Hello,

We are a small bentwood works, and we let furniture to landlords of holiday flats. They keep asking for a light, armless wooden side chair for the kitchen table, with an open back. Please design one for us. We expect to make 3,000 a year.

The tables are 740 mm high, and the seat should be 250 to 320 mm below their tops. We want a hard seat at least 330 mm across each way, and support for the back up to at least 320 mm above it. Each chair has 450 by 450 mm of floor, and stands under window ledges at 960 mm. Pushed to the wall, its back must touch before its feet meet the 10 mm skirting board. Guests carry chairs about, so keep it under 3.5 kg.

It should bear the usual domestic ratings: 1,300 N on the seat, and 450 N backward on the back with someone seated. Backward stability should follow EN 1022. It mustn't rock: all four feet within 1 mm of a flat floor. The rooms are heated and dry in winter, and people drag chairs and tip them. The finish is paint, in our cream and pale blue.

Two things about our shop. The steam bender takes only rod or bar of even section, and no radius under five times its depth. And no two bent pieces come off the forms quite alike.

Regards

## Design

## What the chair has to carry

- **Sitting.** 1,300 N on the seat. A sitter on the front edge puts it all on two legs, 650 N each.
- **Splay.** The front feet stand 39 mm outward of their joints, for a wider stance. That bends each joint by 650 × 0.039 = 25 N·m.
- **Leaning.** 450 N on the middle rail, 769 mm up, is 225 N on each side of the back. At the seat joint, 442 mm up, that makes 225 × 0.327 = 74 N·m a side.
- **Winter.** Wood shrinks and joints slacken, so the joint that works hardest should be one that can be tightened.

## Choosing the frame

| Choice | Taken | Alternative | Why it loses |
|---|---|---|---|
| Seat | Bent hoop with a thin panel, about 1.5 kg with its leg blocks | Solid beech round, 40 mm thick to hold the same leg tenons | 3.0 kg; the chair would reach about 4.9 kg |
| Back | One post from floor to top, bolted to the rim | Rear leg and upright, each tenoned into the seat | 74 N·m on a 25 × 33.5 mm tenon presses its socket with 6M/(d·l²) = 16 MPa if the glue cracks; beech takes 10 to 14 across the grain |
| Leg bracing | Two crossed arches, each tying a front leg to the opposite rear leg | Level hoop of 20 mm bar | It meets each leg over 20 mm, too short for two screws 23 mm apart, so the leg can still turn |

## A hoop that cannot be wide

The seat is 370 mm across and 463 mm high. The hoop's mean radius is 169.5 mm, so the bender allows a bar of 33.9 mm at most. Routed true, the hoop is 31 wide and 40 high. Its ends lap at the rear in a glued scarf over 110°, away from the front sockets.

The 25 mm leg sockets break through the hoop's inner face by 4.5 mm. A beech block closes each one and brings the wood there to 57 mm. A hoop bent that wide would need a radius of 285 mm.

The panel is 9 mm birch plywood on a 9 mm ledge, and stands 3 mm proud of the hoop. With the rated load spread over it, it sees 1.24 × 1,300/(π × 9²) = 6.3 MPa.

## Holding the back upright

The posts are 32 mm rod, tapering to 26 at the foot. Each lies 8.4 mm deep in the rim and is drawn in by one M6 bolt. Hole and washer flat leave a section modulus of about 1,900 mm³, so 74 N·m gives 39 MPa.

The bolt alone cannot hold the post. About 58 N·m acts in the bolt's plane. The hoop's lower edge is 22 mm below the bolt, but the post curves 0.3 mm clear of its bed there, so I count on a lever of only 14 mm: 58/0.014 = 4.1 kN, or 19 MPa under an 18 mm washer. A hip brace therefore runs from post to rim, with its post screws about 112 mm above the bolt. With brace and arch helping, I estimate 2.4 kN and 11 MPa, still to be tested.

Three 20 mm rails join the posts at 587, 769 and 824 mm. The middle one spans 289 mm: 450 × 289/4 = 32.5 N·m, or 41 MPa. All bow backward on a 500 mm radius, so one form serves them.

## Tying the legs

Each arch is 15 × 20 mm bar, bent to R76. Its ends lie on flats on leg and post, with two screws each. The arches cross at one height, halved into each other, which leaves 7.5 mm of each. If one arch took the whole 25 N·m, that remnant alone would see 133 MPa. A 6 mm plywood cross glued underneath bridges the halving. It is a separate piece because the bender takes only even bar.

The front legs are 32 mm where the arch screws enter, 29 at the top and 27 at the foot. Their shoulders carry 650 N on about 105 mm² of the hoop, or 6 MPa.

## Pieces and how they are made

| Piece | Material | Process | What it asks of the shape |
|---|---|---|---|
| Seat ring | Beech, blue | Bent oversize, scarfed, then routed and drilled | Stock left for truing |
| Seat panel | Birch plywood, cream | Routed | 0.3 mm of play all round |
| Leg blocks, 2 | Beech, blue | Sawn, routed, drilled in a jig | One block that turns over for the other side |
| Front legs, 2 | Beech, cream | Bent; shaft and tenon turned, foot routed | A straight shaft; one shape for both sides |
| Posts, 2 | Beech, cream | Bent, then tapered and bored on the router | A curve in one plane |
| Rails, 3 | Beech; middle blue, others cream | Bent and tenoned | Straight ends |
| Hip braces, 2 | Beech, cream | Bent, then hollowed and drilled on the router | R95 for 19 mm rod |
| Arches, 2 | Beech, blue | Bent, edges rounded, halved, drilled in a jig | One notch from above, one from below |
| Arch crown | Plywood, blue | Routed | Ramped ends |

One colour a piece avoids masking between colours. Glue faces stay bare.

**Bought:** two M6 × 65 button-head bolts with lock nuts and four large washers; round-head wood screws, two 4 × 35, eight 4 × 40 and eight 5 × 40; six countersunk 4 × 40.

## Putting it together

1. Glue the front legs into the ring, then the blocks against ring and tenons. Drive their screws, and paint blocks and screw heads blue.
2. Glue the rails into one post and press on the other. Screw the top rail's ends.
3. Set the back into the rim and bolt it, with the nuts inside the ring. Glue in the panel afterwards, so that the nuts can be reached from above.
4. Glue arches and crown into a cross. Slide it up between the legs and screw it on while the chair stands on a flat plate.
5. Screw on the hip braces.

Since bent pieces differ, pilot holes are drilled at assembly, through the fitted piece.

## Against the brief

| Target | Verdict |
|---|---|
| Seat 250–320 mm below table top | Met: 277 mm |
| Seat at least 330 mm across | Met: 370 mm, with a 3 mm step at the panel's rounded edge |
| Back support to 320 mm above seat | Met: top rail's centre is at 361 mm |
| Under a 960 mm ledge | Met: 865 mm |
| 450 × 450 mm of floor | Met: about 405 wide, 418 deep |
| Clear of 10 mm skirting | Not shown: feet are drawn 12 mm short of the top rail, which leaves 2 mm for the spread of bent posts and rails. Measure that spread, and bow the rails deeper if it is more |
| Under 3.5 kg | To be weighed: about 3.4 kg as modelled, but beech over about 710 kg/m³ takes it past 3.5 |
| 1,300 N on seat | To be tested: panel and leg shoulders see about 6 MPa, but the front tenons have nothing to spare if their glue cracks |
| 450 N on back | To be tested with the feet held, since the chair tips back first; the bolt washers are at beech's limit |
| EN 1022, backward | To be tested: about 169 N against the 154 N asked, if the seat load falls on the seat's middle |
| Feet within 1 mm | To be tested; drawn level and set on a flat plate |
| Bender's limit | Met: arch 5.07, brace 5.0, ring bar up to 33.9 mm |
| 3,000 a year | Not shown: 12 bent pieces a chair make 36,000 a year, so the number of forms and the drying time must be worked out |
| Cream and pale blue paint | Met, except for the washers and nuts inside the ring, which stay bare, so that the bolts can be tightened again |

**Weak spots, and what must be tested**

- **Tipping back.** With 600 N seated and the feet 188 mm behind the seat's middle, the chair would tip at about 600 × 188/769 = 147 N on the middle rail, plus 5 N for its own weight. The standard asks 154 N. So the feet stand 208 mm behind it, which gives 600 × 208/769 = 162 N, plus 7 N. Turning about the feet's rear edges adds some 9 N. The top rail stands as much further back, since the skirting leaves the feet only 2 mm. The standard sets out the 600 N from the back, so where it falls on the seat must still be checked: more than 19 mm behind the middle could use up the margin.
- **Front tenons rely on their glue.** I estimate up to 46 N·m on each at worst. With the glue cracked, a 25.5 mm tenon would press its socket with 17 MPa, more than beech takes across the grain. So the hoop is 40 mm high and the blocks 32, for 33.5 mm tenons and 10 MPa. That leaves beech nothing to spare on an estimated load, so a joint left dry must first hold 46 N·m.
- **Post bolts** pass through a dry joint, and will want tightening as the wood shrinks.
- **The panel** is for sitting, not for standing or kneeling. Guests will do both, so it is 9 mm thick, (9/6)² = 2.25 times as strong as the 6 mm that would lie flush. It must still be tested under a heel.
- **Repeated loading** is untested, and so are dragging and tipping with someone seated. The side load that they put on the feet has still to be worked out.

With beech at 690 kg/m³ the chair comes to about 3.4 kg before painting. Beech over about 710, which is no rarity, takes it past 3.5, so heavier stock must be sorted out before bending, and the painted chair must be weighed. That, the tipping test, the dry joint, the heel test and the other points left open above hold up its release.

design.py (build123d, millimetres) builds the pieces and their assembly, and ends with product, the parts list, where each made piece names the folder of its shop programs. Its other words: bodies: what moves as one, the first standing still; joins: how the copies of a body hold; order: each copy with the way it comes from, and how far; carries: the load of its use; yearly: how many are made in a year; spec: the ratings, loads, sizes and flows of such a product.

FILE: design.py
"""Bentwood side chair in painted beech. It faces +x, its left side is +y, and the seat is centred on the z axis."""
from collections import namedtuple
from math import radians, sqrt, tan

from build123d import *


# Seat ring and panel
SEAT_Z = 460
RING_R, RING_W, RING_H = 185, 31, 40
RING_TOP_ROUND, RING_EDGE_ROUND = 6, 2
SCARF_ANGLE, SCARF_RISE = 110, 43  # the hoop's ends lap at the rear in a scarf of 1 in 7.5, glued before the ring is routed
PANEL_R, PANEL_T, PANEL_SINK, PANEL_PLAY = 163, 9, 6, 0.3  # birch plywood, lying in a rebate and standing proud of the ring
WASHER_FLAT_R, WASHER_FLAT_W, WASHER_FLAT_CORNER = 155, 34, 10
GLUE = 0.1  # play of the glued tenons, scarf and halving, and in the hollows of ring and braces
TENON_CHAMFER = 1

# Back posts: knee and top are measured from the middle of the foot
POST_FOOT, POST_KNEE, POST_TOP = Vector(-208, 135, 0), Vector(66, -25, 395), Vector(3, 31, 863)
POST_D, POST_FOOT_D, POST_BEND, POST_TOP_ROUND = 32, 26, 735, 4
FOOT_CHAMFER = 1.5
FLAT_RUNOUT = 10  # radius at both ends of the flats on posts and legs

# Front legs: knee and foot stand outward of the tenon
LEG_CIRCLE, LEG_ANGLE = 162, 45
LEG_KNEE, LEG_KNEE_Z, LEG_FOOT, LEG_BEND = 9, 92, 39, 350
LEG_D, LEG_SLIM_D, LEG_TOP_D, LEG_FULL_Z = 32, 27, 29, (210, 270)
LEG_SOCKET_D, LEG_SOCKET_DEPTH, LEG_SOCKET_CHAMFER = 25, 35, 0.5  # it opens under the panel, which lets air and glue out
LEG_TENON_L, LEG_TENON_ROOT = 33.5, 0.4
BLOCK_T, BLOCK_L, BLOCK_H, BLOCK_SCREW_Y = 26, 120, 32, 36  # widens the ring at each leg, and closes the socket on the inside

# Back rails, all bent on one form
RAIL_Z = {"top": 824, "middle": 769, "lower": 587}
RAIL_D, RAIL_BEND, RAIL_SWEEP = 20, 500, 12
RAIL_SHOULDER, RAIL_HOUSING_D = 10.5, 20.25  # the shoulder is housed, this far from the post's axis
RAIL_SOCKET_D, RAIL_SOCKET_DEPTH, RAIL_TENON_L = 14, 16, 15
RAIL_VENT = 0.5  # a flat along each tenon lets air and glue out

# Hip braces: angles are taken about z from +x
BRACE_D, BRACE_BEND, BRACE_TIP_ROUND = 19, 95, 8
BRACE_BEARING = 85  # where it lies on the post
BRACE_SINK = 3.5  # it is hollowed this deep to lie on post and rim
BRACE_TOP_Z, BRACE_KNEE_Z, BRACE_RIM_Z = 586, 505, 447
BRACE_WRAP, BRACE_LEAD, BRACE_TAIL = (108, 85), 45, 12  # it follows the rim between these angles
BRACE_SCREW_Z, BRACE_SCREW_ANGLES = (567, 542), (97, 90)

# Crossed arches
ARCH_T, ARCH_W, ARCH_Z = 15, 20, 336
ARCH_BEND = 76  # the bender takes no radius under five times the depth
ARCH_TIP_Z, ARCH_SCREW_Z = 214, (256, 233)
ARCH_ROUND, ARCH_CROWN_ROUND, ARCH_FADE, ARCH_TIP_ROUND = 5, 0.5, 16, 13
ARCH_SINK = 1.2  # each end lies on a flat of its leg
ARCH_FLAT_TOP_Z, POST_FLAT_Z, LEG_FLAT_Z = 284, 206, 180  # the flats begin below the tips, so that the cross slides up onto them
CROWN_T, CROWN_L, CROWN_CORNER = 6, 160, 3  # the bender takes only even bar, so the swell of both crowns is glued on as one cross
CROWN_RAMP, CROWN_LAND = 22, 1

# Fasteners
Screw = namedtuple("Screw", "d length head_d head_h clear_d pilot_d")
RAIL_SCREW_SIZE = Screw(4, 35, 8, 2.8, 4.5, 2.8)
ARCH_SCREW_SIZE = Screw(4, 40, 8, 2.8, 4.5, 2.8)
BRACE_SCREW_SIZE = Screw(5, 40, 10, 3.5, 5.2, 3.5)
BLOCK_SCREW_SIZE = Screw(4, 40, 8, 2, 4.5, 2.8)  # countersunk
SCREW_SLOT, SCREW_PITCH, SCREW_POINT, SCREW_PLAIN = 0.25, 0.45, 1.2, 3  # in screw diameters
PILOT_EXTRA, DRILL_POINT = 1, 118
SPOT_PLAY, SPOT_DEPTH, BOLT_FLAT_DEPTH = 0.5, 1.5, 3  # flat seats under the heads on posts and braces
BOLT_Z, BOLT_HEAD_D, BOLT_HEAD_H = 442, 10.5, 3.3
BOLT_D, BOLT_L, BOLT_HOLE_D, BOLT_KEY_AF, BOLT_KEY_DEPTH = 6, 65, 6.6, 4, 2.1  # a hex key holds it while its nut is tightened
WASHER_D, WASHER_BORE, WASHER_T = 18, 6.4, 1.6
NUT_AF, NUT_H, NUT_COLLAR_D, NUT_COLLAR_H = 10, 5.2, 9.4, 1.8

X, Y, Z = Vector(1, 0, 0), Vector(0, 1, 0), Vector(0, 0, 1)
UNDER, OVER = (Align.CENTER, Align.CENTER, Align.MAX), (Align.CENTER, Align.CENTER, Align.MIN)
LEFT, RIGHT = 1, -1
Bore = namedtuple("Bore", "mouth d depth")  # mouth: a plane on the surface, with z out of the wood
Flat = namedtuple("Flat", "face length")  # face: a plane at its lower end, with x up the rod and z out of the wood


def radial(angle):
    return X.rotate(Axis.Z, angle)


def level(v):
    """The horizontal direction of v."""
    return Vector(v.X, v.Y, 0).normalized()


def square_to(v, axis):
    return (v - axis * v.dot(axis)).normalized()


def at_height(point, way, z):
    return point + way * ((z - point.Z) / way.Z)


def sided(v, side):
    return Vector(v.X, side * v.Y, v.Z)


def facing(point, out):
    return Plane(point, x_dir=square_to(Z, out), z_dir=out)


def on_side(mouth, side):
    return facing(sided(mouth.origin, side), sided(mouth.z_dir, side))


def seen_from(place, mouth):
    """A plane of the chair in the coordinates of the piece that stands at place."""
    return Plane(place.inverse() * mouth.location)


def pilot(head, through, size):
    """The pilot hole under a screw that first passes through so much wood. It is drilled at assembly, through the fitted piece."""
    return Bore(head.offset(-through), size.pilot_d, size.length - through + PILOT_EXTRA)


def seated(head, through, size):
    """The flat seat under a screw's head, and the hole for its shank."""
    return [Bore(head, size.head_d + SPOT_PLAY, 0), Bore(head, size.clear_d, through)]


def bent(points, *radii):
    """The centre line of a bent rod: straights and arcs in order, with each corner rounded."""
    edges, start = [], points[0]
    for before, corner, after, radius in zip(points, points[1:], points[2:], radii):
        way_in, way_out = (corner - before).normalized(), (after - corner).normalized()
        reach = radius * tan(radians(way_in.get_angle(way_out)) / 2)
        edges.append(Edge.make_line(start, corner - way_in * reach))
        start = corner + way_out * reach
        edges.append(Edge.make_tangent_arc(corner - way_in * reach, way_in, start))
    return edges + [Edge.make_line(start, points[-1])]


def across(edge, t):
    return Plane(edge @ t, z_dir=edge % t)


def rod(path, d):
    with BuildPart() as bar:
        with BuildSketch(across(path[0], 0)):
            Circle(d / 2)
        sweep(path=Wire(path))
    return bar.part


def drilled(bores):
    """What twist drills take away, with their points."""
    drills = []
    for mouth, d, depth in bores:
        with BuildPart() as drill:
            with BuildSketch(Plane.XZ):
                point = d / 2 / tan(radians(DRILL_POINT / 2))
                Polygon((0, d), (0, -depth - point), (d / 2, -depth), (d / 2, d), align=None)
            revolve(axis=Axis.Z)
        drills.append(drill.part.moved(mouth.location))
    return drills


def flat_bottomed(bores):
    return [Solid.make_cylinder(d / 2, depth + d / 2, mouth.offset(-depth)) for mouth, d, depth in bores]


# The seat
RING_Z, RING_INNER_R = SEAT_Z - RING_H, RING_R - RING_W
RING_AT = Pos(0, 0, RING_Z)

# The left post, and its bolt
POST_AT = Pos(POST_FOOT)
POST_PATH = bent([Vector(), POST_KNEE, POST_TOP], POST_BEND)
POST_RISE, POST_RAKE = POST_PATH[0] % 0, POST_PATH[2] % 0
POST_TAPER = (POST_D - POST_FOOT_D) / 2 / POST_PATH[0].length
POST_AT_BOLT = POST_PATH[1].intersect(Plane.XY.offset(BOLT_Z))[0].center()
POST_SEAT, POST_LEAN = POST_FOOT + POST_AT_BOLT, POST_PATH[1].tangent_at(POST_AT_BOLT)
BOLT_OUT = level(POST_SEAT)
BOLT_SEAT = facing(POST_SEAT + BOLT_OUT * (POST_D / 2 - BOLT_FLAT_DEPTH), BOLT_OUT)
WASHER_SEAT = facing(BOLT_OUT * WASHER_FLAT_R + Z * BOLT_Z, -BOLT_OUT)
HOLLOW_R = POST_D / 2 + GLUE


def post_axis(z):
    """The middle of the left post at a height on one of its straights."""
    return at_height(POST_FOOT + POST_KNEE, POST_RAKE if z > POST_KNEE.Z else POST_RISE, z)


# The rails' left ends
RAIL_OUT = radial(90 - RAIL_SWEEP)
RAIL_SHOULDERS = {rail: facing(post_axis(z) - RAIL_OUT * RAIL_SHOULDER, -RAIL_OUT) for rail, z in RAIL_Z.items()}
RAIL_SCREW = facing(post_axis(RAIL_Z["top"]) + RAIL_OUT * (POST_D / 2 - SPOT_DEPTH), RAIL_OUT)
RAIL_SCREW_GRIP = POST_D / 2 - SPOT_DEPTH + RAIL_SHOULDER - RAIL_TENON_L

# The left brace
BRACE_OUT, BRACE_RIM_R = square_to(radial(BRACE_BEARING), POST_RAKE), RING_R + BRACE_D / 2 - BRACE_SINK


def brace_on_post(z):
    return at_height(post_axis(z) + BRACE_OUT * ((POST_D + BRACE_D) / 2 - BRACE_SINK), POST_RAKE, z)


def brace_on_rim(angle, forward=0):
    return radial(angle) * BRACE_RIM_R + radial(angle - 90) * forward + Z * BRACE_RIM_Z


BRACE_TOP = brace_on_post(BRACE_TOP_Z)
BRACE_CORNERS = [
    BRACE_TOP,
    brace_on_post(BRACE_KNEE_Z),
    brace_on_rim(BRACE_WRAP[0], -BRACE_LEAD),
    brace_on_rim(BRACE_WRAP[0], BRACE_RIM_R * tan(radians(BRACE_WRAP[0] - BRACE_WRAP[1]) / 2)),
    brace_on_rim(BRACE_WRAP[1], BRACE_TAIL),
]
BRACE_PATH = bent([corner - BRACE_TOP for corner in BRACE_CORNERS], BRACE_BEND, BRACE_BEND, BRACE_RIM_R)
BRACE_SCREWS = [facing(centre + Y * (BRACE_D / 2 - SPOT_DEPTH), Y) for centre in (*map(brace_on_post, BRACE_SCREW_Z), *map(brace_on_rim, BRACE_SCREW_ANGLES))]
BRACE_GRIP = BRACE_D - SPOT_DEPTH - BRACE_SINK

# The diagonal from the right post to the left front leg: that leg and the lower arch are bent in its plane
LEG_SOCKET = radial(LEG_ANGLE) * LEG_CIRCLE
ARCH_GRIP_Z = sum(ARCH_SCREW_Z) / 2
ARCH_ON_POST = sided(post_axis(ARCH_GRIP_Z), RIGHT)
DIAGONAL = level(LEG_SOCKET - ARCH_ON_POST)
CROSSING = LEG_SOCKET - DIAGONAL * (LEG_SOCKET.Y / DIAGONAL.Y)
CROSSING_ANGLE = DIAGONAL.get_angle(sided(DIAGONAL, RIGHT))


def on_diagonal(point, side):
    return Plane(sided(point, side), x_dir=sided(DIAGONAL, side), z_dir=Z).location


LEG_AT = on_diagonal(LEG_SOCKET, LEFT)
LEG_TOP = Z * (RING_Z + LEG_TENON_L)
LEG_PATH = bent([Vector(LEG_FOOT, 0, 0), Vector(LEG_KNEE, 0, LEG_KNEE_Z), LEG_TOP], LEG_BEND)
LEG_RISE = LEG_PATH[2] % 0

# The left leg block, with x from the seat's centre through the socket. The right one is the same, turned over
BLOCK_Z, BLOCK_FACE_R = RING_Z + (RING_H - PANEL_SINK) / 2, RING_INNER_R - BLOCK_T
BLOCK_AT = Location((0, 0, BLOCK_Z), (0, 0, LEG_ANGLE))
BLOCK_SCREWS = [facing(radial(LEG_ANGLE) * BLOCK_FACE_R + radial(LEG_ANGLE + 90) * y + Z * BLOCK_Z, -radial(LEG_ANGLE)) for y in (-BLOCK_SCREW_Y, BLOCK_SCREW_Y)]
BLOCK_GRIP = sqrt(RING_INNER_R**2 - BLOCK_SCREW_Y**2) - BLOCK_FACE_R
TENON_SCREW_REACH = (LEG_CIRCLE - BLOCK_FACE_R) / DIAGONAL.dot(radial(LEG_ANGLE))
TENON_SCREW = facing(LEG_SOCKET + Z * BLOCK_Z - DIAGONAL * TENON_SCREW_REACH, -DIAGONAL)

# The arch's ends, with x from the crossing toward the front leg: a point on each centre line, and its way up
ARCH_AT = on_diagonal(CROSSING, LEFT)


def arch_end(axis_point, rise, radius, taper):
    up = Vector(rise.dot(DIAGONAL), 0, rise.Z).normalized()
    centre = Vector((axis_point - CROSSING).dot(DIAGONAL), 0, axis_point.Z)
    inward = square_to(Vector(-centre.X, 0, 0), up)
    return centre + inward * (radius - ARCH_SINK + ARCH_T / 2), (up + inward * taper).normalized()


_post_r = POST_FOOT_D / 2 + POST_TAPER * ARCH_GRIP_Z / POST_RISE.Z
ARCH_ENDS = [
    arch_end(ARCH_ON_POST, sided(POST_RISE, RIGHT), _post_r, POST_TAPER),
    arch_end(LEG_SOCKET + LEG_TOP, DIAGONAL * LEG_RISE.X + Z * LEG_RISE.Z, LEG_D / 2, 0),
]
ARCH_INWARD = [square_to(Vector(-point.X, 0, 0), up) for point, up in ARCH_ENDS]
ARCH_PATH = bent([at_height(*ARCH_ENDS[end], z) for end, z in ((0, ARCH_TIP_Z), (0, ARCH_Z), (1, ARCH_Z), (1, ARCH_TIP_Z))], ARCH_BEND, ARCH_BEND)
ARCH_BORES = [Bore(facing(at_height(*end, z) + inward * ARCH_T / 2, inward), ARCH_SCREW_SIZE.clear_d, ARCH_T) for end, inward in zip(ARCH_ENDS, ARCH_INWARD) for z in ARCH_SCREW_Z]
ARCH_SCREWS = [Plane(ARCH_AT * bore.mouth.location) for bore in ARCH_BORES]

# Flats for the arch's ends and for the bolt's washer, in the coordinates of the left post and of the leg
_rear, _front = (Plane(ARCH_AT * facing(at_height(*end, z) - inward * ARCH_T / 2, inward).location) for end, inward, z in zip(ARCH_ENDS, ARCH_INWARD, (POST_FLAT_Z, LEG_FLAT_Z)))
POST_ARCH_FLAT = Flat(seen_from(POST_AT, on_side(_rear, RIGHT)), ARCH_FLAT_TOP_Z - POST_FLAT_Z)
POST_BOLT_FLAT = Flat(seen_from(POST_AT, facing(BOLT_SEAT.origin - Z * WASHER_D / 2, BOLT_OUT)), WASHER_D)
LEG_ARCH_FLAT = Flat(seen_from(LEG_AT, _front), ARCH_FLAT_TOP_Z - LEG_FLAT_Z)


def local(place, bores):
    return [bore._replace(mouth=seen_from(place, bore.mouth)) for bore in bores]


def mirrored(bores):
    return [bore._replace(mouth=on_side(bore.mouth, side)) for side in (LEFT, RIGHT) for bore in bores]


# Holes of each piece, in its own coordinates; those of posts and braces for the left one
POST_HOUSINGS = local(POST_AT, [Bore(mouth, RAIL_HOUSING_D, 0) for mouth in RAIL_SHOULDERS.values()])
POST_SOCKETS = local(POST_AT, [Bore(mouth, RAIL_SOCKET_D, RAIL_SOCKET_DEPTH) for mouth in RAIL_SHOULDERS.values()])
POST_SCREW_SEAT = local(POST_AT, seated(RAIL_SCREW, RAIL_SCREW_GRIP, RAIL_SCREW_SIZE))
POST_BORES = local(POST_AT, [Bore(BOLT_SEAT, BOLT_HOLE_D, POST_D)])
_brace_pilots = [pilot(head, BRACE_GRIP, BRACE_SCREW_SIZE) for head in BRACE_SCREWS]
POST_PILOTS = local(POST_AT, _brace_pilots[:2] + [pilot(on_side(head, RIGHT), ARCH_T, ARCH_SCREW_SIZE) for head in ARCH_SCREWS[:2]])
LEG_PILOTS = local(LEG_AT, [pilot(head, ARCH_T, ARCH_SCREW_SIZE) for head in ARCH_SCREWS[2:]] + [pilot(TENON_SCREW, TENON_SCREW_REACH - LEG_SOCKET_D / 2, BLOCK_SCREW_SIZE)])
BRACE_BORES = local(Pos(BRACE_TOP), [bore for head in BRACE_SCREWS for bore in seated(head, BRACE_D - SPOT_DEPTH, BRACE_SCREW_SIZE)])
BLOCK_BORES = local(BLOCK_AT, [Bore(head, BLOCK_SCREW_SIZE.clear_d, BLOCK_T) for head in (*BLOCK_SCREWS, TENON_SCREW)])
RING_BORES = local(RING_AT, mirrored([Bore(WASHER_SEAT, BOLT_HOLE_D, RING_W)]))
RING_PILOTS = local(RING_AT, mirrored(_brace_pilots[2:] + [pilot(head, BLOCK_GRIP, BLOCK_SCREW_SIZE) for head in BLOCK_SCREWS]))


def flattened(flat):
    """What the cutter takes from a rod to leave a flat."""
    face, length = flat
    with BuildPart() as scoop:
        with BuildSketch(Plane(face.origin, x_dir=face.x_dir, z_dir=-face.y_dir)):
            with Locations((length / 2, FLAT_RUNOUT)):
                SlotCenterToCenter(length, 2 * FLAT_RUNOUT)
        extrude(amount=POST_D / 2, both=True)
    return scoop.part


def scarf():
    """The glue line between the hoop's ends, which winds up through the ring."""
    ramp = Helix(SCARF_RISE * 360 / SCARF_ANGLE, SCARF_RISE, RING_R - RING_W / 2, mode=Mode.PRIVATE)
    with BuildPart() as line:
        with BuildSketch(Plane(ramp @ 0, x_dir=X, z_dir=Y)):
            Rectangle(2 * RING_W, GLUE)
        sweep(path=ramp, is_frenet=True)
    return Location((0, 0, (RING_H - SCARF_RISE) / 2), (0, 0, 180 - SCARF_ANGLE / 2)) * line.part


def ring_hollow(side):
    """The post's bed in the rim: z along the post, x to the rear, where the hollow opens."""
    lean = sided(POST_LEAN, side)
    return Plane(sided(POST_SEAT + BOLT_OUT * GLUE, side) - Z * RING_Z, x_dir=square_to(-X, lean), z_dir=lean)


def make_seat_ring():
    with BuildPart() as ring:
        with BuildSketch(Plane.XZ) as section:
            ledge = RING_H - PANEL_SINK
            Polygon((RING_INNER_R, 0), (RING_R, 0), (RING_R, RING_H), (PANEL_R, RING_H), (PANEL_R, ledge), (RING_INNER_R, ledge), align=None)
            fillet(section.vertices().group_by(Axis.Y)[-1].sort_by(Axis.X)[-1], RING_TOP_ROUND)
            fillet([section.vertices().group_by(Axis.Y)[-1].sort_by(Axis.X)[0], section.vertices().group_by(Axis.Y)[0].sort_by(Axis.X)[-1]], RING_EDGE_ROUND)
        revolve(axis=Axis.Z)
        for side in (LEFT, RIGHT):
            with Locations(sided(LEG_SOCKET, side)):
                Cylinder(LEG_SOCKET_D / 2, LEG_SOCKET_DEPTH, align=OVER, mode=Mode.SUBTRACT)
                Cone(LEG_SOCKET_D / 2 + LEG_SOCKET_CHAMFER, LEG_SOCKET_D / 2 - LEG_SOCKET_CHAMFER, 2 * LEG_SOCKET_CHAMFER, align=OVER, mode=Mode.SUBTRACT)
            with BuildSketch(ring_hollow(side)):
                SlotCenterPoint((HOLLOW_R, 0), (0, 0), 2 * HOLLOW_R)
            extrude(amount=RING_H, both=True, mode=Mode.SUBTRACT)
            with BuildSketch(Plane((0, 0, 0), x_dir=sided(BOLT_OUT, side), z_dir=Z)):
                with Locations((WASHER_FLAT_R - WASHER_FLAT_W / 2, 0)):
                    RectangleRounded(WASHER_FLAT_W, WASHER_FLAT_W, WASHER_FLAT_CORNER)
            extrude(amount=RING_H, mode=Mode.SUBTRACT)
        add(drilled(RING_BORES + RING_PILOTS), mode=Mode.SUBTRACT)
        add(scarf(), mode=Mode.SUBTRACT)
    return ring.part


def make_seat_panel():
    with BuildPart() as panel:
        Cylinder(PANEL_R - PANEL_PLAY, PANEL_T, align=OVER)
        fillet(panel.edges().sort_by(Axis.Z)[-1], RING_EDGE_ROUND)
    return panel.part


def make_leg_block():
    with BuildPart() as block:
        with BuildSketch():
            Circle(RING_INNER_R)
            with Locations((RING_INNER_R, 0)):
                Rectangle(2 * BLOCK_T, BLOCK_L, mode=Mode.INTERSECT)
            with Locations((LEG_CIRCLE, 0)):
                Circle(LEG_SOCKET_D / 2, mode=Mode.SUBTRACT)
        extrude(amount=BLOCK_H / 2, both=True)
        with Locations(*[bore.mouth.location for bore in BLOCK_BORES]):
            CounterSinkHole(BLOCK_SCREW_SIZE.clear_d / 2, BLOCK_SCREW_SIZE.head_d / 2, counter_sink_angle=90)
    return block.part


def make_left_post():
    shin, knee, back = POST_PATH
    with BuildPart() as post:
        add(rod([knee, back], POST_D))
        fillet(post.faces().sort_by(Axis.Z)[-1].edges(), POST_TOP_ROUND)
        with Locations(across(shin, 1).location):
            Cone(POST_FOOT_D / 2 - POST_TAPER * POST_D, POST_D / 2, shin.length + POST_D, align=UNDER)
        split(bisect_by=Plane.XY)
        chamfer(post.faces().sort_by(Axis.Z)[0].edges(), FOOT_CHAMFER)
        add(flat_bottomed(POST_HOUSINGS + POST_SOCKETS + POST_SCREW_SEAT), mode=Mode.SUBTRACT)
        add([flattened(POST_ARCH_FLAT), flattened(POST_BOLT_FLAT)], mode=Mode.SUBTRACT)
        add(drilled(POST_BORES + POST_PILOTS), mode=Mode.SUBTRACT)
    return post.part


def make_right_post():
    return mirror(make_left_post(), Plane.XZ)

def leg_profile():
    """The swell of the leg above its knee: x is the radius, y runs up the leg and on past the shoulder."""
    shaft, slim, full = LEG_PATH[2], LEG_SLIM_D / 2, LEG_D / 2
    low, high = (z - (shaft @ 0).Z for z in LEG_FULL_Z)
    turn = ((slim + full) / 2, low / 2)
    rise = Edge.make_tangent_arc((slim, 0), Y, turn)
    return [
        rise,
        Edge.make_tangent_arc(turn, rise % 1, (full, low)),
        Edge.make_line((full, low), (full, high)),
        Edge.make_tangent_arc((full, high), Y, (LEG_TOP_D / 2, shaft.length - LEG_TENON_L + 1)),
    ]

def make_front_leg():
    toe, knee, shaft = LEG_PATH
    with BuildPart() as leg:
        with BuildSketch(Plane(shaft @ 0, x_dir=square_to(X, LEG_RISE), z_dir=-Y)):
            with BuildLine():
                swell = leg_profile()
                add(swell)
                Polyline(swell[-1] @ 1, (0, (swell[-1] @ 1).Y), (0, 0), swell[0] @ 0)
            make_face()
        revolve(axis=Axis(shaft @ 0, LEG_RISE))
        add(rod([Edge.make_line(toe @ 0 - toe % 0 * LEG_D, toe @ 1), knee], LEG_SLIM_D))
        split(bisect_by=Plane.XY)
        split(bisect_by=Plane.XY.offset(RING_Z), keep=Keep.BOTTOM)
        chamfer(leg.faces().sort_by(Axis.Z)[0].edges(), FOOT_CHAMFER)
        with Locations(Z * RING_Z):
            Cylinder((LEG_SOCKET_D - GLUE) / 2, LEG_TENON_L, align=OVER)
        chamfer(leg.faces().sort_by(Axis.Z)[-1].edges(), TENON_CHAMFER)
        fillet(leg.faces().filter_by(Plane.XY).sort_by(Axis.Z)[1].inner_wires()[0].edges(), LEG_TENON_ROOT)
        add(flattened(LEG_ARCH_FLAT), mode=Mode.SUBTRACT)
        add(drilled(LEG_PILOTS), mode=Mode.SUBTRACT)
    return leg.part


def rail_place(rail):
    """Midway between the rail's shoulders."""
    shoulder = RAIL_SHOULDERS[rail].origin
    return Pos(shoulder.X, 0, shoulder.Z)


def rail_path(rail, beyond=0):
    """From the right shoulder to the left, or so far beyond them."""
    half = RAIL_SHOULDERS[rail].origin.Y
    end = Y * half + RAIL_OUT * beyond
    return bent([sided(end, RIGHT), -X * half * tan(radians(RAIL_SWEEP)), end], RAIL_BEND)


def rail_shoulders(rail):
    return [facing(Y * side * RAIL_SHOULDERS[rail].origin.Y, sided(RAIL_OUT, side)) for side in (LEFT, RIGHT)]


def rail_pilots(rail):
    return [pilot(shoulder.offset(RAIL_TENON_L + RAIL_SCREW_GRIP), RAIL_SCREW_GRIP, RAIL_SCREW_SIZE) for shoulder in rail_shoulders(rail) if rail == "top"]


def make_rail(rail):
    r = (RAIL_SOCKET_D - GLUE) / 2
    with BuildPart() as tenon:
        Cylinder(r, RAIL_TENON_L, align=OVER)
        chamfer(tenon.edges().sort_by(Axis.Z)[-1], TENON_CHAMFER)
        split(bisect_by=Plane.YZ.offset(r - RAIL_VENT), keep=Keep.BOTTOM)
    with BuildPart() as bar:
        add(rod(rail_path(rail), RAIL_D))
        with Locations(*[shoulder.location for shoulder in rail_shoulders(rail)]):
            add(tenon.part)
        if rail_pilots(rail):
            add(drilled(rail_pilots(rail)), mode=Mode.SUBTRACT)
    return bar.part


def make_left_brace():
    with BuildPart() as brace:
        add(rod(BRACE_PATH, BRACE_D))
        fillet(brace.faces().filter_by(GeomType.PLANE).edges(), BRACE_TIP_ROUND)
        with Locations(POST_FOOT - BRACE_TOP):
            add(rod(POST_PATH[1:], POST_D), mode=Mode.SUBTRACT)
        with Locations(Z * RING_Z - BRACE_TOP):
            Cone(RING_R, RING_R + GLUE, 2 * RING_H, align=OVER, mode=Mode.SUBTRACT)
        add(flat_bottomed(BRACE_BORES), mode=Mode.SUBTRACT)
    return brace.part


def make_right_brace():
    return mirror(make_left_brace(), Plane.XZ)


def arch_outline():
    """The arch's side as corners and their radii: over the outside from rear to front, and back along the inside."""
    corners = []
    for face, ends in ((1, (0, 1)), (-1, (1, 0))):
        for k, end in enumerate(ends):
            point, up = ARCH_ENDS[end]
            shift = ARCH_INWARD[end] * (-face * ARCH_T / 2)
            tip = (at_height(point, up, ARCH_TIP_Z) + shift, ARCH_TIP_ROUND if face < 0 else 0)
            knee = (at_height(point + shift, up, ARCH_Z + face * ARCH_T / 2), ARCH_BEND + face * ARCH_T / 2)
            corners += [knee, tip] if k else [tip, knee]
    return corners


def arch_crown():
    """Places along the crown, each with the radius of its edges: the rounding fades out toward the crossing."""
    crown = ARCH_PATH[2]
    rear, front = (crown @ 0).X + 1, (crown @ 1).X - 1
    return [(rear, ARCH_ROUND), (rear + ARCH_FADE, ARCH_CROWN_ROUND), (front - ARCH_FADE, ARCH_CROWN_ROUND), (front, ARCH_ROUND)]


def notch_floor(arch):
    """The floor of the halving: x along the other arch, z out of the notch."""
    way = -1 if arch == "upper" else 1
    return Plane(Z * ARCH_Z, x_dir=radial(-way * CROSSING_ANGLE), z_dir=Z * way)


def arch_edges(corners):
    """The outside of the arch, and the inside with both tips."""
    points, radii = zip(*corners)
    return bent(points[:4], *radii[1:3]), bent([*points[3:], points[0]], *radii[4:])


def rounded_along(outline, edge):
    """A blank as wide as the arch, rounded on both sides along the run that this edge belongs to."""
    with BuildPart() as blank:
        extrude(Face(Wire(outline)), amount=ARCH_W / 2, both=True)
        fillet([blank.edges().sort_by_distance(edge @ 0.5 + Y * side * ARCH_W / 2)[0] for side in (LEFT, RIGHT)], ARCH_ROUND)
    return blank.part


def make_arch(arch):
    outside, inside = arch_edges(arch_outline())
    feet = [outside[0] @ 0 - outside[0] % 0 * ARCH_T, outside[-1] @ 1 + outside[-1] % 1 * ARCH_T]
    filled = [Edge.make_line(feet[0], outside[0] @ 1), *outside[1:-1], Edge.make_line(outside[-1] @ 0, feet[1]), Edge.make_line(*feet)]
    with BuildPart() as bow:
        add(rounded_along(outside + inside, inside[4]))
        add(rounded_along(filled, outside[2]), mode=Mode.INTERSECT)
        crown = arch_crown()
        with Locations((crown[0][0], 0, ARCH_Z)):
            Box(crown[-1][0] - crown[0][0], 2 * ARCH_W, 2 * ARCH_T, align=(Align.MIN, Align.CENTER, Align.CENTER), mode=Mode.SUBTRACT)
        for x, radius in crown:
            with BuildSketch(Plane((x, 0, ARCH_Z), x_dir=Y, z_dir=X)):
                RectangleRounded(ARCH_W, ARCH_T, radius)
        loft(ruled=True)
        with Locations(notch_floor(arch).location):
            Box(2 * ARCH_W, ARCH_W + GLUE, ARCH_T, align=OVER, mode=Mode.SUBTRACT)
        add(drilled(ARCH_BORES), mode=Mode.SUBTRACT)
    return bow.part


def crown_outline():
    with BuildSketch() as cross:
        for side in (LEFT, RIGHT):
            SlotOverall(CROWN_L, ARCH_W, rotation=side * CROSSING_ANGLE / 2)
        fillet(cross.vertices().sort_by_distance((0, 0, 0))[:4], CROWN_CORNER)
    return cross.sketch


def crown_arms():
    return [turn + side * CROSSING_ANGLE / 2 for turn in (0, 180) for side in (LEFT, RIGHT)]


def make_arch_crown():
    """It hangs under both arches from z = 0, and each arm runs out in a ramp."""
    with BuildPart() as crown:
        extrude(crown_outline(), amount=CROWN_T, dir=-Z)
        for angle in crown_arms():
            with BuildSketch(Plane(radial(angle) * CROWN_L / 2, x_dir=radial(angle), z_dir=radial(angle - 90))):
                Polygon((-CROWN_RAMP, -CROWN_T), (0, -CROWN_T), (0, -CROWN_LAND), align=None)
            extrude(amount=ARCH_W, both=True, mode=Mode.SUBTRACT)
    return crown.part


def screw_shank(size):
    """The shank's half outline, from the point up to its full diameter."""
    return [(0, -size.length), (0.15, -size.length), (size.d / 2, SCREW_POINT * size.d - size.length)]


def domed(shank, head_d, head_h):
    with BuildPart() as blank:
        with BuildSketch(Plane.XZ):
            with BuildLine():
                Polyline((0, head_h), *shank, (shank[-1][0], 0), (head_d / 2, 0))
                TangentArc((0, head_h), (head_d / 2, 0), tangent=(1, 0))
            make_face()
        revolve(axis=Axis.Z)
    return blank.part


def make_round_head_screw(size):
    with BuildPart() as screw:
        add(domed(screw_shank(size), size.head_d, size.head_h))
        with Locations(Z * size.head_h):
            Box(size.head_d, SCREW_SLOT * size.d, size.head_h, mode=Mode.SUBTRACT)
    return screw.part


def make_countersunk_screw(size):
    with BuildPart() as screw:
        with BuildSketch(Plane.XZ):
            Polygon((0, 0), *screw_shank(size), (size.d / 2, -size.head_h), (size.head_d / 2, 0), align=None)
        revolve(axis=Axis.Z)
    return screw.part


def make_bolt():
    with BuildPart() as bolt:
        add(domed([(0, -BOLT_L), (BOLT_D / 2, -BOLT_L)], BOLT_HEAD_D, BOLT_HEAD_H))
        with BuildSketch(Plane.XY.offset(BOLT_HEAD_H)):
            RegularPolygon(BOLT_KEY_AF / sqrt(3), 6)
        extrude(amount=-BOLT_KEY_DEPTH, mode=Mode.SUBTRACT)
    return bolt.part


def make_washer():
    with BuildPart() as washer:
        Cylinder(WASHER_D / 2, WASHER_T, align=OVER)
        Hole(WASHER_BORE / 2)
    return washer.part


def make_nut():
    with BuildPart() as nut:
        with BuildSketch():
            RegularPolygon(NUT_AF / sqrt(3), 6)
        extrude(amount=NUT_H)
        Cylinder(NUT_COLLAR_D / 2, NUT_H + NUT_COLLAR_H, align=OVER)
        Hole(BOLT_D / 2)
    return nut.part


def both_sides(*mouths):
    return [on_side(mouth, side).location for side in (LEFT, RIGHT) for mouth in mouths]


if __name__ == "__main__":
    leg, block = make_front_leg(), make_leg_block()
    rail_screw, brace_screw, arch_screw = map(make_round_head_screw, (RAIL_SCREW_SIZE, BRACE_SCREW_SIZE, ARCH_SCREW_SIZE))
    block_screw, bolt, washer, nut = make_countersunk_screw(BLOCK_SCREW_SIZE), make_bolt(), make_washer(), make_nut()
    assembly = Compound(children=[
        RING_AT * make_seat_ring(),  # Seat ring-1
        Pos(0, 0, SEAT_Z - PANEL_SINK) * make_seat_panel(),  # Seat panel-1
        BLOCK_AT * block,  # Leg block-1
        Location((0, 0, BLOCK_Z), (180, 0, LEG_ANGLE)) * block,  # Leg block-2
        *[on_diagonal(LEG_SOCKET, side) * leg for side in (LEFT, RIGHT)],  # Front leg
        POST_AT * make_left_post(),  # Left post-1
        Pos(sided(POST_FOOT, RIGHT)) * make_right_post(),  # Right post-1
        rail_place("top") * make_rail("top"),  # Top rail-1
        rail_place("middle") * make_rail("middle"),  # Middle rail-1
        rail_place("lower") * make_rail("lower"),  # Lower rail-1
        Pos(BRACE_TOP) * make_left_brace(),  # Left brace-1
        Pos(sided(BRACE_TOP, RIGHT)) * make_right_brace(),  # Right brace-1
        ARCH_AT * make_arch("lower"),  # Lower arch-1
        on_diagonal(CROSSING, RIGHT) * make_arch("upper"),  # Upper arch-1
        Pos(CROSSING + Z * (ARCH_Z - ARCH_T / 2)) * make_arch_crown(),  # Arch crown-1
        *[place * rail_screw for place in both_sides(RAIL_SCREW)],  # Rail screw
        *[place * brace_screw for place in both_sides(*BRACE_SCREWS)],  # Brace screw
        *[place * arch_screw for place in both_sides(*ARCH_SCREWS)],  # Arch screw
        *[place * block_screw for place in both_sides(*BLOCK_SCREWS)],  # Block screw
        *[place * block_screw for place in both_sides(TENON_SCREW)],  # Tenon screw
        *[place * bolt for place in both_sides(BOLT_SEAT.offset(WASHER_T))],  # Post bolt
        *[place * washer for place in both_sides(BOLT_SEAT)],  # Head washer
        *[place * washer for place in both_sides(WASHER_SEAT)],  # Washer
        *[place * nut for place in both_sides(WASHER_SEAT.offset(WASHER_T))],  # Nut
    ])

CREAM, BLUE = "#e2dac5 paint", "#86c0ce paint"
RAILS = ["Top rail-1", "Middle rail-1", "Lower rail-1"]


def made(folder, finish, material="beech"):
    return {"folder": folder, "material": material, "finish": finish}


def painted_screw(finish, size):
    thread = {"male": True, "d": size.d, "pitch": -SCREW_PITCH * size.d, "from": [0, 0, -SCREW_PLAIN * size.d], "to": [0, 0, -size.length]}
    # zinc-plated steel, of which only the head is painted over after fitting
    return {"bought": f"DIN 96 round-head wood screw {size.d} x {size.length}", "material": "steel", "finish": finish, "grams": size.d - 1, "threads": [thread]}


def large_washer(finish):
    return {"bought": f"DIN 9021 large washer for M{BOLT_D}", "material": "steel", "finish": finish, "grams": 3}


def driven(name, *mouths):
    """One step for each fastener, put in along its own axis."""
    ways = [sided(mouth.z_dir, side) for side in (LEFT, RIGHT) for mouth in mouths]
    return [{"put": [f"{name}-{k}"], "from": way, "travel": BOLT_L + 5} for k, way in enumerate(ways, 1)]


product = {
    "name": "Bentwood side chair",
    "yearly": 3000,
    "pieces": {
        "Seat ring": made("seat_ring", BLUE),
        "Seat panel": made("seat_panel", CREAM, "plywood"),
        "Leg block": made("leg_block", BLUE),
        "Front leg": made("front_leg", CREAM),
        "Left post": made("left_post", CREAM),
        "Right post": made("right_post", CREAM),
        "Top rail": made("top_rail", CREAM),
        "Middle rail": made("middle_rail", BLUE),
        "Lower rail": made("lower_rail", CREAM),
        "Left brace": made("left_brace", CREAM),
        "Right brace": made("right_brace", CREAM),
        "Upper arch": made("upper_arch", BLUE),
        "Lower arch": made("lower_arch", BLUE),
        "Arch crown": made("arch_crown", BLUE, "plywood"),
        "Rail screw": painted_screw(CREAM, RAIL_SCREW_SIZE),
        "Brace screw": painted_screw(CREAM, BRACE_SCREW_SIZE),
        "Arch screw": painted_screw(BLUE, ARCH_SCREW_SIZE),
        **{name: {"bought": f"WOOD {BLOCK_SCREW_SIZE.d}x{BLOCK_SCREW_SIZE.length}", "finish": BLUE} for name in ("Block screw", "Tenon screw")},
        "Post bolt": {"bought": f"ISO7380 M{BOLT_D}x{BOLT_L}", "finish": CREAM},
        "Head washer": large_washer(CREAM),
        "Washer": large_washer("zinc steel"),
        "Nut": {"bought": f"ISO10511 M{BOLT_D}"},
    },
    "bodies": {"chair": ["Seat ring-1"]},
    "joins": [
        *[[piece, "Seat ring-1", "glue"] for piece in ("Seat panel-1", "Leg block-1", "Leg block-2", "Front leg-1", "Front leg-2")],
        *[[f"Leg block-{k}", f"Front leg-{k}", "glue"] for k in (1, 2)],
        ["Upper arch-1", "Lower arch-1", "glue"],
        *[["Arch crown-1", arch, "glue"] for arch in ("Upper arch-1", "Lower arch-1")],
        *[[rail, post, "glue"] for rail in RAILS for post in ("Left post-1", "Right post-1")],
    ],
    "order": [
        {"put": ["Seat ring-1"]},
        {"put": ["Front leg-1", "Front leg-2"], "from": -Z, "travel": 40},
        {"put": ["Leg block-1"], "from": -radial(LEG_ANGLE), "travel": 30},
        {"put": ["Leg block-2"], "from": -radial(-LEG_ANGLE), "travel": 30},
        *driven("Block screw", *BLOCK_SCREWS),
        *driven("Tenon screw", TENON_SCREW),
        {"group": "back", "steps": [
            {"put": ["Left post-1"]},
            {"put": RAILS, "from": -RAIL_OUT, "travel": 30},
            {"put": ["Right post-1"], "from": sided(RAIL_OUT, RIGHT), "travel": 30},
            *driven("Rail screw", RAIL_SCREW),
        ]},
        {"put": ["@back"], "from": -X, "travel": 80},
        *driven("Head washer", BOLT_SEAT),
        *driven("Post bolt", BOLT_SEAT),
        *driven("Washer", WASHER_SEAT),
        *driven("Nut", WASHER_SEAT),
        {"put": ["Seat panel-1"], "from": Z, "travel": 20},
        {"group": "cross", "steps": [
            {"put": ["Upper arch-1"]},
            {"put": ["Lower arch-1"], "from": -Z, "travel": 30},
            {"put": ["Arch crown-1"], "from": -Z, "travel": 30},
        ]},
        {"put": ["@cross"], "from": -Z, "travel": 350},
        *driven("Arch screw", *ARCH_SCREWS),
        {"put": ["Left brace-1"], "from": Y, "travel": 60},
        {"put": ["Right brace-1"], "from": -Y, "travel": 60},
        *driven("Brace screw", *BRACE_SCREWS),
    ],
    "carries": [{"on": ["Seat panel-1"], "newtons": 1300}],
    # the push on the back is a strength rating with the feet held; standing free under its seat load, the chair tips back at about 360 N
    "spec": {"size": [None, None, 865], "grams": 3400, "loads": [{"on": "Middle rail-1", "newtons": 450, "way": -X}]},
}
